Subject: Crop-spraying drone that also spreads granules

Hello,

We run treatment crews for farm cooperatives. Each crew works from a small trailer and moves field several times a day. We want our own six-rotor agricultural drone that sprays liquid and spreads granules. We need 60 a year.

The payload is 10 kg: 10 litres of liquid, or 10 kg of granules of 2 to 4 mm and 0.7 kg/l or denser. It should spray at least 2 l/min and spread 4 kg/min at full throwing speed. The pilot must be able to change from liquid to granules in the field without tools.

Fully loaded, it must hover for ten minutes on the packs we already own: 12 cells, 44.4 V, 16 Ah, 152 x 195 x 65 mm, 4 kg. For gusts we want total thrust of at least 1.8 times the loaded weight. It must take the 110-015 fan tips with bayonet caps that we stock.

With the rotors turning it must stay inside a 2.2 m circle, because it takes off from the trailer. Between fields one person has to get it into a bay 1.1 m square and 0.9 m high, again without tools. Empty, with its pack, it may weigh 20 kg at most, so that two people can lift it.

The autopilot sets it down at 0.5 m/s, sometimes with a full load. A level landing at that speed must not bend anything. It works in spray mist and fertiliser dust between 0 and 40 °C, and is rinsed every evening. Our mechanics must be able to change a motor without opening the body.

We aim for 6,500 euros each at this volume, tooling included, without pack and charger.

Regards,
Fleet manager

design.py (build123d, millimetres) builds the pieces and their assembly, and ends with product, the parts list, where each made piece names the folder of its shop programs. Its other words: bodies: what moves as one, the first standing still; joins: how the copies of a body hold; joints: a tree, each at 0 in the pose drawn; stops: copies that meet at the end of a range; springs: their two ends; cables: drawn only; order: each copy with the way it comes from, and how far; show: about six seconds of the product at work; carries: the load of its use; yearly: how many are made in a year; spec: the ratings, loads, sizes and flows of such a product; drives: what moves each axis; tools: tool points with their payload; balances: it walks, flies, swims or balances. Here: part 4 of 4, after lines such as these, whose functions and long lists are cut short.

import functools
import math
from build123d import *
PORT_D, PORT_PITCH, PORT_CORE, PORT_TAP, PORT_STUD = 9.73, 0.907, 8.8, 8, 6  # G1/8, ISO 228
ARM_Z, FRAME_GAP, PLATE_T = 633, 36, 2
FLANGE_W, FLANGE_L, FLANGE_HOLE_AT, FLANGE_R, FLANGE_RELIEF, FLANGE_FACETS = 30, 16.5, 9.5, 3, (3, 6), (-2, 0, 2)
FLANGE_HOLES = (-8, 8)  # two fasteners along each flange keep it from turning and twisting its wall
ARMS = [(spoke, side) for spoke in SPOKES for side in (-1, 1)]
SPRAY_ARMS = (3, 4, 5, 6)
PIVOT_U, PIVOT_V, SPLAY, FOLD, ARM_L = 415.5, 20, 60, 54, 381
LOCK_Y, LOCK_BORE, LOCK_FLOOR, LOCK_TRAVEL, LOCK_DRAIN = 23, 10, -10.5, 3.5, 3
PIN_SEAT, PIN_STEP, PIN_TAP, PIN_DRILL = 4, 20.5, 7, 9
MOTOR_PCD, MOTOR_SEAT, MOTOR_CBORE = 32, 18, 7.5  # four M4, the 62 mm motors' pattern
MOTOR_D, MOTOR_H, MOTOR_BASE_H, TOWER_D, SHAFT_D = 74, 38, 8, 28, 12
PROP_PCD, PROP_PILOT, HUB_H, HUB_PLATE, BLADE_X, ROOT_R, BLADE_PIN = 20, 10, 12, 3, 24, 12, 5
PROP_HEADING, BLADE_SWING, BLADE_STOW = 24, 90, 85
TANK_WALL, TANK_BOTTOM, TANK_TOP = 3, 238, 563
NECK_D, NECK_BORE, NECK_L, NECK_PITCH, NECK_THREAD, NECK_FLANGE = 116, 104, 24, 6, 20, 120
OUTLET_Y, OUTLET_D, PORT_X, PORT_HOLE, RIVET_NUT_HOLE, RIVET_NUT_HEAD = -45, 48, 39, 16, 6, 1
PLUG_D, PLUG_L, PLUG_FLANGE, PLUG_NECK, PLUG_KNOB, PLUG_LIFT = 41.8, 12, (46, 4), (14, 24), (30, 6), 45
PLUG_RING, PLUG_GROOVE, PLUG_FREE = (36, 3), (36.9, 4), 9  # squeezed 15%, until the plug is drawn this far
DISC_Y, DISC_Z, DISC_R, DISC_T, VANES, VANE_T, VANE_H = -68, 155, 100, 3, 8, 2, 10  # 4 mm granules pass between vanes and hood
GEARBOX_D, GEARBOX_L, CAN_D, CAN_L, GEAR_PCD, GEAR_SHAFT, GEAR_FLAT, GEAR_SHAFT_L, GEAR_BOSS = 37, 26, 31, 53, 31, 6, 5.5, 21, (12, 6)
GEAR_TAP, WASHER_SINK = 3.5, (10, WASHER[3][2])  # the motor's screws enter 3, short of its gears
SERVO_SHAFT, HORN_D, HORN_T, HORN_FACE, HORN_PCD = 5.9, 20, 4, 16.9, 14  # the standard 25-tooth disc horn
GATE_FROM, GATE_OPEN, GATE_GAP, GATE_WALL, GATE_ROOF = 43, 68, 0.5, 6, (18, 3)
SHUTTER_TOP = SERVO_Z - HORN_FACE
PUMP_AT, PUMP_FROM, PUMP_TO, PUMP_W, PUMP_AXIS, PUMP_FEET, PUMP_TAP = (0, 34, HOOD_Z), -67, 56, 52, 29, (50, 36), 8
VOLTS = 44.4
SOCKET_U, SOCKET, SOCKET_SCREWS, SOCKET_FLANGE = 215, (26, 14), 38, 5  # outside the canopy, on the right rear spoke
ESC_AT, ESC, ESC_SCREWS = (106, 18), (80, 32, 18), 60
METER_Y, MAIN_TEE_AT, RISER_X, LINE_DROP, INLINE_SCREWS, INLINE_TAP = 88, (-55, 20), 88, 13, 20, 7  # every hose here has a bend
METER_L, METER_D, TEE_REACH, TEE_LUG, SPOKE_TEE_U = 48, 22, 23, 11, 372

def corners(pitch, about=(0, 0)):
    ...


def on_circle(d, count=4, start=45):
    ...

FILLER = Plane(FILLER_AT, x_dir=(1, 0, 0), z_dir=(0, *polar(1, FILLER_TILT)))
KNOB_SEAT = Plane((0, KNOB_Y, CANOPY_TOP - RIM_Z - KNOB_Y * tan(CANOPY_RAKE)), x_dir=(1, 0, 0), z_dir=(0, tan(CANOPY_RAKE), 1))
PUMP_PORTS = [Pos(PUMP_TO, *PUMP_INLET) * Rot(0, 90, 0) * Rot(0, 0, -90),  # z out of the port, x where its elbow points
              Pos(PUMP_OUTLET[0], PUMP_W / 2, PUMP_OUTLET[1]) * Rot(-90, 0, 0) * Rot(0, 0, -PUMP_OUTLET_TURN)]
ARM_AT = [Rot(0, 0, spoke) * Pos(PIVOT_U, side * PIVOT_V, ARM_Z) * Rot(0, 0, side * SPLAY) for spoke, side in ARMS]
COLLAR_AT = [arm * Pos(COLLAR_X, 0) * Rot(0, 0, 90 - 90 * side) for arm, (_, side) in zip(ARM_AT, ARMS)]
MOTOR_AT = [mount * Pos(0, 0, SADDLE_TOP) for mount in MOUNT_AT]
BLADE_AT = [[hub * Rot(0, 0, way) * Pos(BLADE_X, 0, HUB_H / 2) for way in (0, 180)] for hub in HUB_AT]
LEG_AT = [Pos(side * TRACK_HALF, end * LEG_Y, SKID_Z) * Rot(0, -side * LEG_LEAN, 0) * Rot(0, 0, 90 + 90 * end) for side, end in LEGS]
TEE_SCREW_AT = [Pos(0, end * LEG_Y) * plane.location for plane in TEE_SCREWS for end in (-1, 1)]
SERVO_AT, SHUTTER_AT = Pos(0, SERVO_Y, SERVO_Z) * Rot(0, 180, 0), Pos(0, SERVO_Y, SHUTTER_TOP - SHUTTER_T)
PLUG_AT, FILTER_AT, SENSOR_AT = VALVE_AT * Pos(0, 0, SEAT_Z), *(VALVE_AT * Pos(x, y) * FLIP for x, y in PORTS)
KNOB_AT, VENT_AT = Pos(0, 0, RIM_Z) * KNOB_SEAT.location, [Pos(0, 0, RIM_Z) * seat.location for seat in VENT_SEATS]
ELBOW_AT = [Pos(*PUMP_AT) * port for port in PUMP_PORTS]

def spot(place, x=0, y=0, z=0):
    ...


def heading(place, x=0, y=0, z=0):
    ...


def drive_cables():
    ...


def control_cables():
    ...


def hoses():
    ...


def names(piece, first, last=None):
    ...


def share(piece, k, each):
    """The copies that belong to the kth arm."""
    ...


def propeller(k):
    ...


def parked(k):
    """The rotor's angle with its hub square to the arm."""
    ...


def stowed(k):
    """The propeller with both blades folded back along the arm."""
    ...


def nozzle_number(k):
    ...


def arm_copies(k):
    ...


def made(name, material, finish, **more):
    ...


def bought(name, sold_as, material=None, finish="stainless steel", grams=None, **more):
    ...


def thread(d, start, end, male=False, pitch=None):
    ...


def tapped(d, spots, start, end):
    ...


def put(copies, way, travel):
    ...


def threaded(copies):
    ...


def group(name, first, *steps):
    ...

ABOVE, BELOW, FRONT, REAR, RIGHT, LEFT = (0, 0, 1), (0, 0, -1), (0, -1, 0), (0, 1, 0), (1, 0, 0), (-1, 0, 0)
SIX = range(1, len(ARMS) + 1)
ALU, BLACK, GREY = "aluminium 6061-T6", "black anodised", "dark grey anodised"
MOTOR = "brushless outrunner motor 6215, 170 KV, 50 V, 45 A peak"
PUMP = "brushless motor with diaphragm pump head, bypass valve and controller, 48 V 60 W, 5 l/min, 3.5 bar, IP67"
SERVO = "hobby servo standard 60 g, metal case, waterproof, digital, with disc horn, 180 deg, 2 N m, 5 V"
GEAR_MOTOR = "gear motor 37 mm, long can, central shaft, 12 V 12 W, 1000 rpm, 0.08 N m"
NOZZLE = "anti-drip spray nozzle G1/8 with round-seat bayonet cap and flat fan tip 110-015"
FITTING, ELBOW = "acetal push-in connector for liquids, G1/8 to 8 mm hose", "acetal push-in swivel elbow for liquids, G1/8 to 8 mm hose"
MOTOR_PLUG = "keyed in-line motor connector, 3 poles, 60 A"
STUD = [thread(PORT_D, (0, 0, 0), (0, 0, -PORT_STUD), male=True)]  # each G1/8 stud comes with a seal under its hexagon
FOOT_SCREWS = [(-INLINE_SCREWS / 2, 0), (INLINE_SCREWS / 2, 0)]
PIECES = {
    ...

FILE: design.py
    **made("Power board", "FR4", "green plastic"), **made("Spray board", "FR4", "green plastic"),

    # Machine screws that have no lock nut are bought with a locking patch
    **bought("Post screw", "ISO7380 M4x10"), **bought("Canopy screw", "ISO7380 M4x8"),
    **bought("Flange screw", "ISO7380 M4x8"), **bought("Flange nut", "CLINCH M4"), **bought("Mast screw", "ISO7380 M3x10"),
    **bought("Pivot screw", "ISO7380 M5x12"), **bought("Collar screw", "ISO4762 M4x25"),
    **bought("Collar nut", "ISO10511 M4"), **bought("Clamp screw", "ISO4762 M3x16"),
    **bought("Motor screw", "ISO4762 M4x12"), **bought("Propeller screw", "ISO4762 M3x16"),
    **bought("Stem screw", "ISO7380 M5x10"), **bought("Leg bolt", "ISO7380 M4x12"),
    **bought("Saddle screw", "ISO4762 M4x20"), **bought("Hanger screw", "ISO4762 M5x12"),
    **bought("Tee screw", "ISO7380 M3x30"), **bought("Tee nut", "ISO10511 M3"),  # cross pins, drawn up only until the tee has no play
    **bought("Stay screw", "TAPPING 2.9x16"),
    **bought("Shutter screw", "ISO7380 M3x5"), **bought("Stirrer screw", "ISO7380 M3x12"),
    **bought("Hopper screw", "ISO4762 M4x16"), **bought("Valve screw", "ISO4762 M4x50"),
    **bought("Servo screw", "TAPPING 3.5x13"), **bought("Deflector screw", "TAPPING 3.5x19"),
    **bought("Round plate screw", "ISO7380 M4x16"), **bought("Disc motor screw", "ISO7380 M3x12"),
    **bought("Disc nut", "ISO4032 M3"), **bought("Set screw", "ISO4026 M3x6"),
    **bought("Pump screw", "ISO7380 M3x10"), **bought("Unit screw", "ISO7380 M3x6"), **bought("Belly screw", "ISO7380 M3x8"),
    **bought("Deck screw", "ISO7380 M3x6"), **bought("Board screw", "ISO7380 M3x12"),
    **bought("Clinch nut", "CLINCH M3"), **bought("Aerial nut", "ISO4035 M6"),
    **bought("Washer", "large washer ISO7093 M4, 12 x 1, stainless", "stainless steel 304", grams=0.8),
    **bought("Small washer", "large washer ISO7093 M3, 9 x 0.8, stainless", "stainless steel 304", grams=0.35),
    **bought("Plug ring", "ORING 36x3", "rubber FKM", "black rubber", 1.6),
    **bought("Flange rivet", "blind rivet 4 x 8, dome, aluminium, grip 3 to 5", "aluminium AlMg3.5", "aluminium", 0.7, set=True),
    **bought("Clocking pin", "slotted spring pin ISO 8752 3 x 6, stainless", "stainless spring steel 301", grams=0.2, flexible=True),
    **bought("Canopy stud", "ball stud M4 x 8 for a 7 mm grommet", "stainless steel 303", grams=4.5, threads=[thread(4, (0, 0, 0), (0, 0, -8), male=True)]),
    **bought("Canopy grommet", "rubber grommet for a 10 mm hole, 10 x 7, 1.5 mm panel", "rubber", "black rubber", 0.68, flexible=True),
    **bought("Canopy knob", "ball knob with brass insert DIN 319 E16, M4, black", "bakelite", "black plastic", 4, threads=tapped(4, [(0, 0)], 0, 9)),
    **bought("Canopy vent", "snap-in membrane vent for a 4 mm hole", "PP", "grey plastic", 0.1),
    # Rivet nuts are drawn without the seal under the head and the bulge that setting raises behind the wall
    **bought("Rivet nut", "watertight blind rivet nut M4, knurled, closed end, sealed flat head, sheet 2-4, stainless",
             "stainless steel 304", grams=2, threads=tapped(4, [(0, 0)], -5.5, -14)),
    **bought("Board spacer", "aluminium round spacer M3 x 6, plain, outside 6", "aluminium", "aluminium", 0.3),
    **bought("Bush", "flanged plain bush 8 x 10 x 7.5, flange 15, plastic", "filled pa6 with solid lubricant", "dark grey plastic", 0.45),
    **bought("Grommet", "push-in cable grommet with a tapered lip, hole 25, bore 19, sheet 2", "rubber", "black rubber", 3, flexible=True),
    **bought("Arm tube", "carbon fibre tube 30 x 27, roll-wrapped, cut to 369 and drilled", "carbon fibre", "#17181b paint", 77),

    **bought("Motor base", MOTOR, "aluminium 7075", BLACK, 58, threads=tapped(4, on_circle(MOTOR_PCD), 0, MOTOR_BASE_H - 1)),
    **bought("Motor stator", MOTOR, "copper on silicon steel", "copper", 160), **bought("Motor bearing", MOTOR, "bearing steel", "steel", 6),
    **bought("Motor bell", MOTOR, "aluminium and steel", BLACK, 120, threads=tapped(3, on_circle(PROP_PCD), MOTOR_H, MOTOR_H - 5)),
    **{name: entry for way in ("CCW", "CW") for part in (("Propeller hub", "aluminium", BLACK, 28), ("Blade", "carbon-filled pa6", "#3a3b3e plastic", 30))
       for name, entry in bought(f"{part[0]} {way}", f"folding propeller 23 x 8.8 in, {way}, with friction washers", *part[1:]).items()},
    **bought("Speed controller", "brushless speed controller 80 A, 12 cells, field-oriented, potted, XT60 plug", "aluminium",
             BLACK, 85, threads=tapped(3, [(-ESC_SCREWS / 2, 0), (ESC_SCREWS / 2, 0)], 0, 5)),
    **bought("Servo case", SERVO, "aluminium", "aluminium", 58),
    **bought("Servo output", SERVO, "aluminium and stainless steel", "aluminium", 5, threads=tapped(3, on_circle(HORN_PCD), HORN_FACE, HORN_FACE - HORN_T)),
    **bought("Motor socket", MOTOR_PLUG, "PA6-GF30 V0", "#d9a514 plastic", 4), **bought("Motor plug", MOTOR_PLUG, "PA6-GF30 V0", "#d9a514 plastic", 4),
    **bought("Disc plug", "sealed connector, 2 poles, 5 A, IP67, in a self-adhesive holder", "PA6", "black plastic", 6),
    **bought("Disc motor", GEAR_MOTOR, "steel", "black paint", 180, threads=tapped(3, on_circle(GEAR_PCD, 3, -90), 0, -GEAR_TAP)),
    **bought("Disc motor shaft", GEAR_MOTOR, "stainless steel", "steel", 7),
    **bought("Pump case", PUMP, "pa6, glass-filled", "black plastic", 290,
             threads=tapped(3, corners(PUMP_FEET), 0, PUMP_TAP) + [thread(PORT_D, spot(port), spot(port, z=-PORT_TAP)) for port in PUMP_PORTS]),
    **bought("Pump rotor", PUMP, "steel", "steel", 98),

    **bought("Nozzle body", NOZZLE, "pom", "black plastic", 22, threads=[thread(PORT_D, (0, 0, 0), (0, 0, PORT_STUD), male=True)]),
    **bought("Nozzle cap", NOZZLE, "pom", "#0b8a55 plastic", 6), **bought("Nozzle tip", NOZZLE, "pom", "#0c4a2e plastic", 1),
    **bought("Hose fitting", FITTING, "pom", "black plastic", 8, threads=STUD), **bought("Fitting collar", FITTING, "pom", "black plastic", 0.4),
    **bought("Elbow", ELBOW, "pom", "black plastic", 12, threads=STUD), **bought("Elbow collar", ELBOW, "pom", "#1747a6 plastic", 0.4),
    **bought("Hose tee", "push-in tee for 8 mm tube, with mounting boss, 10 bar", "pom", "black plastic",
             12, threads=tapped(3, [(0, -TEE_LUG)], 0, -INLINE_TAP)),
    **bought("Filter", "suction filter 80 mesh with screw cap, swivel stud G1/8 to 8 mm push-in", "PP", "black plastic", 20, threads=STUD),
    **bought("Sump strainer", "slotted suction strainer G1/8, 0.5 mm slots", "PP", "white plastic", 2, threads=STUD),
    **bought("Drain plug", "screw plug G1/8 with seal, hexagon socket 5, stainless", "stainless steel 316", grams=6, threads=STUD),
    **bought("Flow meter", "turbine flow sensor 0.3 to 6 l/min, 5 V, 8 mm push-in", "pom", "black plastic", 25,
             threads=tapped(3, FOOT_SCREWS, 0, -INLINE_TAP)),
    **bought("Empty sensor", "capacitive level probe G1/8 for liquids and granules, 5 V, with seal", "PPSU", "black plastic", 10, threads=STUD),
    **bought("Filler neck", "spin-weld tank neck, thread 116 x 6", "HDPE", "white plastic", 54,
             threads=[thread(NECK_D, (0, 0, NECK_L), (0, 0, 4), True, NECK_PITCH)]),
    **bought("Filler cap", "vented tank cap, thread 116 x 6", "PP", "black plastic", 56,
             threads=[thread(NECK_D, (0, 0, 0), (0, 0, -NECK_THREAD), pitch=NECK_PITCH)]),
    **bought("Strainer", "filler strainer basket 103 x 60 with sealing rim", "PP", "white plastic", 26),

    **bought("Battery", "lithium polymer battery 12S 44.4 V 16 Ah 25 C, with protection board and thermistor", "lithium cells", "#2b2d33 plastic", 4000),
    **bought("Main fuse", "battery terminal fuse 300 A 58 V DC, in an insulating cover", "PA6-GF30 V0", "black plastic", 30),
    **{name: entry for place in ("Spoke", "Loom", "Hood")
       for name, entry in bought(f"{place} tie", "cable tie 2.5 x 100, nylon, 80 N", "PA6", "black plastic", 0.3, flexible=True).items()},
    **bought("Battery strap", "hook-and-loop battery strap 20 x 600", "webbing", "black fabric", 10, flexible=True),
    **bought("Main socket", "sealed anti-spark panel socket, 2 poles, 150 A, 250 A peak", "PA6-GF30 V0", "black plastic", 18,
             threads=tapped(3, [(way * SOCKET_SCREWS / 2, 0) for way in (-1, 1)], -PLATE_T, -PLATE_T - SOCKET_FLANGE)),
    **bought("Main plug", "sealed anti-spark battery plug, angled, 2 poles, 150 A, 250 A peak", "PA6-GF30 V0", "black plastic", 16),
    **bought("Autopilot", "flight controller 5 V 3 W with gyroscopes, accelerometers and barometer", "aluminium", "grey anodised", 85),
    **bought("Damping pad", "self-adhesive damping foam pad 40 x 60 x 3", "foam", "black rubber", 2),
    **bought("Power module", "power module 60 V to 5 V 3 A with voltage sensor, self-adhesive", "aluminium", BLACK, 22),
    **bought("Receiver", "2.4 GHz control receiver 5 V, self-adhesive", "ABS", "black plastic", 14),
    **bought("Satellite receiver", "GNSS receiver with compass 5 V, sealed", "ABS", "black plastic",
             20, threads=tapped(3, [(0, way * INLINE_SCREWS / 2) for way in (-1, 1)], 0, INLINE_TAP)),
    **bought("Telemetry radio", "433 MHz telemetry radio 5 V with stub aerial", "aluminium", "grey anodised", 24,
             threads=tapped(3, FOOT_SCREWS, 0, INLINE_TAP)),
    **{name: entry for size, length in (("Long", 60), ("Short", 26))
       for name, entry in bought(f"{size} aerial", f"2.4 GHz bulkhead aerial {length} mm, M6", "TPE", "black plastic",
                                 5, threads=[thread(6, (0, 0, 0), (0, 0, 7), male=True)]).items()},
}

BODIES = {"frame": ["Lower plate-1"], "valve": ["Shutter-1", "Servo output-1", *names("Shutter screw", 1, 4)], "plug": ["Sump plug-1", "Plug ring-1"],
          "disc": ["Disc-1", "Disc motor shaft-1", "Disc nut-1", "Set screw-1", "Stirrer-1", "Stirrer screw-1"], "pump rotor": ["Pump rotor-1"]}
JOINTS = [{"name": "valve", "type": "hinge", "on": "frame", "moves": "valve", "at": spot(SHUTTER_AT), "axis": BELOW, "range": [0, GATE_OPEN]},
          {"name": "plug", "type": "slide", "on": "frame", "moves": "plug", "at": spot(PLUG_AT), "axis": ABOVE, "range": [0, PLUG_FREE],
           "comes_out": True, "holds_by": ["Plug ring-1", "Valve body-1"]},
          {"name": "disc", "type": "hinge", "on": "frame", "moves": "disc", "at": [0, DISC_Y, DISC_Z], "axis": ABOVE},
          {"name": "pump", "type": "hinge", "on": "frame", "moves": "pump rotor", "at": spot(Pos(*PUMP_AT), z=PUMP_AXIS), "axis": RIGHT}]
DRIVES = [{"joint": "valve", "by": ["Servo case-1", "Servo output-1"], "rated": 0.65, "peak": 2, "speed": 350},
          {"joint": "disc", "by": ["Disc motor-1", "Disc motor shaft-1"], "rated": 0.08, "peak": 0.25, "speed": 6000},
          {"joint": "pump", "by": ["Pump case-1", "Pump rotor-1"], "rated": 0.15, "peak": 0.3, "speed": 18000}]
JOINS = [["Filler neck-1", "Hopper-1", "weld"], ["Battery pad-1", "Battery tray-1", "glue"],
         ["Main plug-1", "Main socket-1", "press"],  # held by its sprung contacts, and pulled out by hand
         ["Main fuse-1", "Battery-1", "glue"],  # bolted to the pack's plus terminal, and stays with the pack
         *([tie, "Lower plate-1", "tie"] for tie in names("Spoke tie", 1, 3) + names("Loom tie", 1, 2)), ["Hood tie-1", "Hood-1", "tie"],
         ["Damping pad-1", "Upper plate-1", "glue"], ["Autopilot-1", "Damping pad-1", "glue"],
         ["Power module-1", "Upper plate-1", "glue"], ["Receiver-1", "Upper plate-1", "glue"],
         ["Plug ring-1", "Sump plug-1", "snap"], ["Disc plug-1", "Round plate-1", "glue"],
         *([cover, "Lower plate-1", "glue"] for cover in names("Window cover", 1, 2)),
         *([strap, "Battery-1", "tie"] for strap in names("Battery strap", 1, 2)),
         *([grommet, wall, "snap"] for grommet, wall in zip(names("Grommet", 1, 4), ["Upper plate-1"] * 2 + names("Window cover", 1, 2))),
         *([copy, "Canopy-1", "snap"] for copy in names("Canopy grommet", 1, 4) + names("Canopy vent", 1, 2)),
         *([f"Canopy grommet-{n}", f"Canopy stud-{n}", "snap"] for n in range(1, 5)),
         *([nut, "Hopper-1", "crimp"] for nut in names("Rivet nut", 1, 10)),
         *([nut, "Lower plate-1", "press"] for nut in names("Clinch nut", 1, 3)), *([nut, "Upper plate-1", "press"] for nut in names("Clinch nut", 4, 9))]
FLANGED = (names("Side strip", 1, 6) * len(FLANGE_FACETS) * len(FLANGE_HOLES)
           + [web for web in names("Hub web", 1, 3) for _ in 2 * FLANGE_HOLES])  # the wall at each of FLANGE_BOLTS
for n, wall in enumerate(FLANGED, 1):
    JOINS += [[f"Flange nut-{n}", wall, "press"], [f"Flange rivet-{n}", wall, "crimp"], [f"Flange rivet-{n}", "Lower plate-1", "crimp"]]
STOPS, SPRINGS = [{"joint": "plug", "at": 0, "between": ["Sump plug-1", "Valve body-1"]}], []
for n in (1, 2):
    JOINS += [[f"Stay clip-{n}", "Cross stay-1", "glue"], *([f"Stay {half}-{n}", f"Side brace-{n}", "clamp"] for half in ("clip", "cap"))]
    JOINS += [[copy, f"{tube}-{n}", "glue"]
              for piece, tube in (("Foot tee", "Skid"), ("Foot", "Skid"), ("Brace tee", "Side brace")) for copy in share(piece, n, 2)]

for k, (_, side) in zip(SIX, ARMS):
    hub, *blades = propeller(k)
    lock = COLLAR_AT[k - 1] * Pos(0, -LOCK_Y)
    BODIES |= {f"arm {k}": arm_copies(k), f"lock {k}": [f"Lock pin-{k}", f"Lock button-{k}"],
               f"rotor {k}": [f"Motor bell-{k}", hub, *share("Propeller screw", k, 4)]}
    JOINTS += [{"name": f"fold {k}", "type": "hinge", "on": "frame", "moves": f"arm {k}", "at": spot(ARM_AT[k - 1]), "axis": [0, 0, side], "range": [0, FOLD],
                "after": {f"lock {k}": LOCK_TRAVEL, **stowed(k), **stowed((k + side - 1) % 6 + 1)}, "holds_by": [f"Lock pin-{k}", "Upper plate-1"]},
               {"name": f"lock {k}", "type": "slide", "on": f"arm {k}", "moves": f"lock {k}", "at": spot(lock), "axis": BELOW, "range": [0, LOCK_TRAVEL]},
               {"name": f"rotor {k}", "type": "hinge", "on": f"arm {k}", "moves": f"rotor {k}", "at": spot(MOTOR_AT[k - 1]), "axis": [0, 0, side]}]
    for letter, blade, place in zip("ab", blades, BLADE_AT[k - 1]):
        BODIES[f"blade {k}{letter}"] = [blade]
        JOINTS.append({"name": f"blade {k}{letter}", "type": "hinge", "on": f"rotor {k}", "moves": f"blade {k}{letter}", "at": spot(place), "axis": ABOVE,
                       "range": [-BLADE_SWING, BLADE_SWING], "holds_by": [hub, blade]})
    DRIVES.append({"joint": f"rotor {k}", "by": [f"Motor stator-{k}", f"Motor bell-{k}"], "rated": 1.3, "peak": 2.2, "speed": 36000})
    STOPS += [{"joint": f"fold {k}", "at": 0, "between": [f"Arm tube-{k}", f"Stop post-{k}"]},
              {"joint": f"fold {k}", "at": FOLD, "between": [f"Collar-{k}", f"Stop post-{6 + k}"]},
              {"joint": f"lock {k}", "at": 0, "between": [f"Lock pin-{k}", "Upper plate-1"]},
              {"joint": f"lock {k}", "at": LOCK_TRAVEL, "between": [f"Lock pin-{k}", f"Collar-{k}"]}]
    SPRINGS.append({"copy": f"Lock spring-{k}", "from": [f"arm {k}", spot(lock, z=LOCK_FLOOR)], "to": [f"lock {k}", spot(lock, z=PIN_SEAT)]})
    JOINS += [[f"Knuckle-{k}", f"Arm tube-{k}", "glue"], *([f"{piece}-{k}", f"Arm tube-{k}", "clamp"] for piece in ("Collar", "Motor saddle", "Motor cap")),
              *([bush, f"Knuckle-{k}", "press"] for bush in share("Bush", k, 2)),
              *([pin, f"{piece}-{k}", "press"] for pin, piece in zip(share("Clocking pin", k, 2), ("Collar", "Motor saddle")))]
    if k in SPRAY_ARMS:
        JOINS += [[clip, f"Arm tube-{k}", "glue"] for clip in share("Hose clip", nozzle_number(k), 2)]


def arm_steps(k):
    out, back = heading(ARM_AT[k - 1], x=1), heading(ARM_AT[k - 1], x=-1)
    (upper, lower), (collar_pin, saddle_pin) = share("Bush", k, 2), share("Clocking pin", k, 2)
    motor = [f"Motor base-{k}", f"Motor stator-{k}", f"Motor bell-{k}", *share("Motor bearing", k, 2)]
    cap, clips = [], []
    if k in SPRAY_ARMS:
        n = nozzle_number(k)
        cap = [put(f"Nozzle stem-{n}", BELOW, 20), put(f"Stem screw-{n}", ABOVE, 40), put([f"Hose fitting-{n}", f"Fitting collar-{n}"], back, 40),
               put([f"Nozzle body-{n}", f"Nozzle cap-{n}", f"Nozzle tip-{n}"], BELOW, 20)]
        clips = [put(clip, out, 270) for clip in share("Hose clip", n, 2)]
    return [group(f"motor {k}", f"Motor saddle-{k}", put(saddle_pin, ABOVE, 20), put(motor, ABOVE, 20), put(share("Motor screw", k, 4), BELOW, 40)),
            *([group(f"cap {k}", f"Motor cap-{k}", *cap)] if cap else []),
            group(f"arm {k}", f"Knuckle-{k}", put(upper, ABOVE, 15), put(lower, BELOW, 15), put(f"Arm tube-{k}", out, 50), put(f"Collar-{k}", out, 380),
                  put(collar_pin, ABOVE, 15), put([f"Motor socket-{k}", f"Motor plug-{k}"], out, 90),
                  put(f"Collar screw-{k}", BELOW, 40), put(f"Collar nut-{k}", ABOVE, 20), put(f"Lock spring-{k}", ABOVE, 40), put(f"Lock pin-{k}", ABOVE, 40),
                  *clips, put(f"@motor {k}", ABOVE, 30), put(f"@cap {k}" if cap else f"Motor cap-{k}", BELOW, 30), put(share("Clamp screw", k, 4), BELOW, 40))]


def leg_steps(n):
    down = heading(LEG_AT[2 * n - 2], z=-1)
    return [group(f"brace {n}", f"Side brace-{n}", put(f"Brace tee-{2 * n - 1}", FRONT, 30), put(f"Brace tee-{2 * n}", REAR, 30)),
            put(f"@brace {n}", down, 220),
            group(f"skid {n}", f"Skid-{n}", put(f"Foot tee-{2 * n - 1}", FRONT, 210), put(f"Foot tee-{2 * n}", REAR, 210),
                  put(f"Foot-{2 * n - 1}", FRONT, 190), put(f"Foot-{2 * n}", REAR, 190)),
            put(f"@skid {n}", down, 50),
            put(share("Tee screw", n, 4), heading(TEE_SCREW_AT[4 * n - 1], z=1), 40), put(share("Tee nut", n, 4), heading(TEE_SCREW_AT[4 * n - 1], z=-1), 15)]


def elbow(n):
    return put([f"Elbow-{n}", f"Elbow collar-{n}"], heading(ELBOW_AT[n - 1], z=1), 20)


def hoop_steps(n, way):
    saddles = [f"Leg saddle-{n}", f"Leg saddle-{n + 2}"]
    return [put(f"Leg hoop-{n}", way, 30), put(saddles, way, 30), put(share("Saddle screw", n, 2) + share("Saddle screw", n + 2, 2), way, 40)]


def wall_steps(wall):
    return group(wall, wall, put([f"Flange nut-{n}" for n, other in enumerate(FLANGED, 1) if other == wall], BELOW, 10))


WALLS = names("Side strip", 1, 6) + names("Hub web", 1, 3)
ORDER = [
    {"put": ["Lower plate-1"]}, put(names("Clinch nut", 1, 3), BELOW, 10),
    *(step for wall in WALLS for step in (wall_steps(wall), put(f"@{wall}", ABOVE, 45))), put(names("Flange rivet", 1, len(FLANGED)), BELOW, 15),
    put(names("Stop post", 1, 12) + names("Post", 1, 10), ABOVE, 45), put(names("Post screw", 1, 22), BELOW, 20),
    put(names("Pivot sleeve", 1, 6), ABOVE, 45), put(names("Pivot screw", 1, 6), BELOW, 20),
    put(names("Speed controller", 1, 6), ABOVE, 45), put(names("Unit screw", 1, 12), BELOW, 20),
    put(["Flow meter-1", "Telemetry radio-1", "Short aerial-1", *names("Hose tee", 1, 3), *names("Window cover", 1, 2)], BELOW, 20),
    put([*names("Belly screw", 1, 7), "Aerial nut-2"], ABOVE, 50), put(names("Grommet", 3, 4), BELOW, 15),
    put(names("Board spacer", 1, 3), ABOVE, 45), put("Power board-1", ABOVE, 40), put(names("Board screw", 1, 3), ABOVE, 50),
    put(names("Leg holder", 1, 4), BELOW, 20), put(names("Leg bolt", 1, 8), ABOVE, 50),
    *hoop_steps(1, FRONT), *hoop_steps(2, REAR), *leg_steps(1), *leg_steps(2),

    group("hopper plate", "Hopper plate-1", put("Long aerial-1", BELOW, 15), put("Aerial nut-1", ABOVE, 15)),
    group("hopper", "Hopper-1", put(names("Rivet nut", 1, 6), ABOVE, 50), put(names("Rivet nut", 7, 10), BELOW, 25),
          put("@hopper plate", ABOVE, 100), put(names("Hopper screw", 1, 6), ABOVE, 50), put("Filler neck-1", FILLER.z_dir, 20)),
    {"put": ["@hopper"], "path": [[0, 0, -60], [0, 450, 0]]}, put(names("Hanger screw", 1, 2), LEFT, 30), put(names("Hanger screw", 3, 4), RIGHT, 30),
    group("valve", "Valve body-1", put("Neck gasket-1", ABOVE, 10), put("Sump strainer-1", ABOVE, 15), put("Filter-1", BELOW, 15),
          put("Empty sensor-1", BELOW, 60), put("Drain plug-1", RIGHT, 15)),
    group("pump", ["Pump case-1", "Pump rotor-1"], elbow(1), elbow(2)),
    group("hood", "Hood-1", put(names("Post", 15, 17), BELOW, 25), put(names("Post screw", 49, 51), ABOVE, 50),
          put(["Servo case-1", "Servo output-1"], ABOVE, 50), put(names("Servo screw", 1, 4), ABOVE, 50),
          put("Shutter-1", BELOW, 30), put(names("Shutter screw", 1, 4), BELOW, 30), put("Gate lip-1", ABOVE, 50), put("Stirrer-1", ABOVE, 70),
          put("@valve", ABOVE, 50), put("@pump", REAR, 70), put(names("Pump screw", 1, 4), BELOW, 60), threaded(["Hood tie-1"])),
    put("@hood", BELOW, 50), put(names("Valve screw", 1, 4), BELOW, 110),
    group("disc", "Disc-1", put("Disc nut-1", BELOW, 10)),
    group("thrower", "Round plate-1", put(["Disc motor-1", "Disc motor shaft-1"], BELOW, 35),
          put(names("Small washer", 1, 3), ABOVE, 35), put(names("Disc motor screw", 1, 3), ABOVE, 35), put("@disc", ABOVE, 25), put("Set screw-1", REAR, 140),
          put(["Deflector-1", "Disc plug-1"], ABOVE, 30), put(names("Washer", 5, 6), BELOW, 10), put(names("Deflector screw", 1, 2), BELOW, 30)),
    put("@thrower", BELOW, 110), put(names("Washer", 2, 4), BELOW, 10), put(names("Round plate screw", 1, 3), BELOW, 30), put("Stirrer screw-1", REAR, 140),
    group("plug", "Sump plug-1", put("Plug ring-1", BELOW, 15)),
    {"put": ["@plug"], "path": [[0, 0, PLUG_LIFT], list(FILLER.z_dir * 440)]},
    put("Strainer-1", FILLER.z_dir, 80), put("Filler cap-1", FILLER.z_dir, 25),
    group("stay", "Cross stay-1", put("Stay clip-1", LEFT, 30), put("Stay clip-2", RIGHT, 30)), put("@stay", BELOW, 230),
    put(names("Stay cap", 1, 2), ABOVE, 20), put(names("Stay screw", 1, 4), ABOVE, 30),

    *(step for k in SIX for step in (*arm_steps(k), put(f"@arm {k}", ABOVE, 200))),
    threaded(names("Spoke tie", 1, 3) + names("Loom tie", 1, 2)),
    group("mast", "Mast-1", put("Satellite receiver-1", ABOVE, 15), put(names("Mast screw", 3, 4), BELOW, 20)),
    group("deck", "Upper plate-1", put(names("Clinch nut", 4, 9), BELOW, 10), put(names("Grommet", 1, 2), ABOVE, 10),
          put(names("Post", 11, 14), ABOVE, 10), put(names("Post screw", 45, 48), BELOW, 20), put(names("Canopy stud", 1, 4), ABOVE, 20),
          put("Main socket-1", BELOW, 20), put(names("Deck screw", 1, 2), ABOVE, 50),
          put(["Damping pad-1", "Power module-1", "Receiver-1", *names("Board spacer", 4, 7)], ABOVE, 50),
          put(["Autopilot-1", "Spray board-1"], ABOVE, 50), put(names("Board screw", 4, 7), ABOVE, 60)),
    put("@deck", ABOVE, 60), put("Battery tray-1", ABOVE, 60),
    put(names("Post screw", 23, 44) + names("Pivot screw", 7, 12) + names("Flange screw", 1, len(FLANGED)), ABOVE, 70), put(names("Lock button", 1, 6), ABOVE, 30),
    put("@mast", ABOVE, 30), put(names("Mast screw", 1, 2), ABOVE, 110), put("Battery pad-1", ABOVE, 60),
    *(step for k in SIX for step in (put(propeller(k), ABOVE, 90), put(share("Propeller screw", k, 4), ABOVE, 90))),
    group("pack", "Battery-1", put("Main fuse-1", REAR, 20)), put("@pack", ABOVE, 60), threaded(names("Battery strap", 1, 2)),
    group("canopy", "Canopy-1", put(names("Canopy grommet", 1, 4), ABOVE, 100),
          *(put(f"Canopy vent-{n}", heading(vent, z=1), 10) for n, vent in enumerate(VENT_AT, 1)),
          put("Canopy knob-1", KNOB_SEAT.z_dir, 15), put("Washer-1", -KNOB_SEAT.z_dir, 160), put("Canopy screw-1", -KNOB_SEAT.z_dir, 160)),
    put("@canopy", ABOVE, 120), put("Main plug-1", ABOVE, 30),  # the aircraft is made live last, from outside
]


def rotors(turns, park=False):
    return {f"rotor {k}": 360 * turns + park * parked(k) for k in SIX}


def each(joint, value):
    return {f"{joint} {k}": value for k in SIX}


def blades(angle):
    return {f"blade {k}{letter}": way * angle for k in SIX for letter, way in (("a", 1), ("b", -1))}


product = {
    "name": "Six-rotor crop sprayer with granule spreader",
    "yearly": 60,
    "pieces": PIECES,
    "bodies": BODIES,
    "joins": JOINS,
    "joints": JOINTS,
    "stops": STOPS,
    "springs": SPRINGS,
    "drives": DRIVES,
    "balances": True,  # it flies
    "tools": [{"on": "Hopper-1", "at": [0, 15, 370], "payload_kg": 10}],
    "carries": [{"on": ["Hopper-1"], "newtons": 100}],
    # Rails
    #   44.4 V, 74 A in hover, 224 A peak: battery, 300 A fuse, anti-spark plug on the open spoke (the isolator), 8 AWG silicone pair, power board
    #   44.4 V, 37 A peak each, 43 A in the phases: power board, XT60, 12 AWG pair, speed controller, three 14 AWG phase leads, motor plug, motor
    #   44.4 V, fused 5 A: power board, spray board, and on to the pump (2 A) with its command line
    #   12 V, 3 A: spray board's converter, switched for the disc motor
    #   5 V, 3 A: spray board's second converter, for the servo alone
    #   5 V, 0.1 A: a regulator on the 12 V rail, for microcontroller, flow meter and empty sensor
    #   44.4 V, fused 2 A: power board, power module; 5 V, 3 A: autopilot, and through it receiver, satellite receiver and radio
    # The autopilot commands each speed controller by its own white lead, and the spray board by a serial link,
    # whose JST PH plug fits none of the JST XH sockets of servo and sensors.
    # The transmitter's motor-cut switch stops all drives; there are no brakes or encoders.
    "cables": drive_cables() + control_cables() + hoses(),
    "order": ORDER,
    "show": [{"move": {**rotors(4), "pump": 1440}, "seconds": 1.5, "steady": True},
             {"move": {"plug": PLUG_FREE}, "seconds": 0.3},
             {"move": {**rotors(8, park=True), "valve": GATE_OPEN, "disc": 1080}, "seconds": 1.5, "steady": True},
             {"move": {**blades(BLADE_STOW), **each("lock", LOCK_TRAVEL), "valve": 0}, "seconds": 0.7},
             {"move": each("fold", FOLD), "seconds": 1.1},
             {"move": each("fold", 0), "seconds": 1.1},
             {"move": {**blades(0), **each("lock", 0), "plug": 0}, "seconds": 0.6}],
    "spec": {"grams": 16300,
             "volts": VOLTS, "watts": 3300, "run_hours": 0.17,
             "loads": [{"on": f"Motor base-{k}", "newtons": 90, "way": ABOVE, "at": spot(MOTOR_AT[k - 1])} for k in (2, 3)],
             "flows": [{"of": "water", "bar": 0.03, "in": [0, OUTLET_Y + 30, TANK_BOTTOM + 20], "out": [0, OUTLET_Y, SHUTTER_TOP - 4],
                        "open": {"plug": PLUG_LIFT, "valve": GATE_OPEN}, "shut": {"plug": 0, "valve": GATE_OPEN}, "bore": 30}]},
}
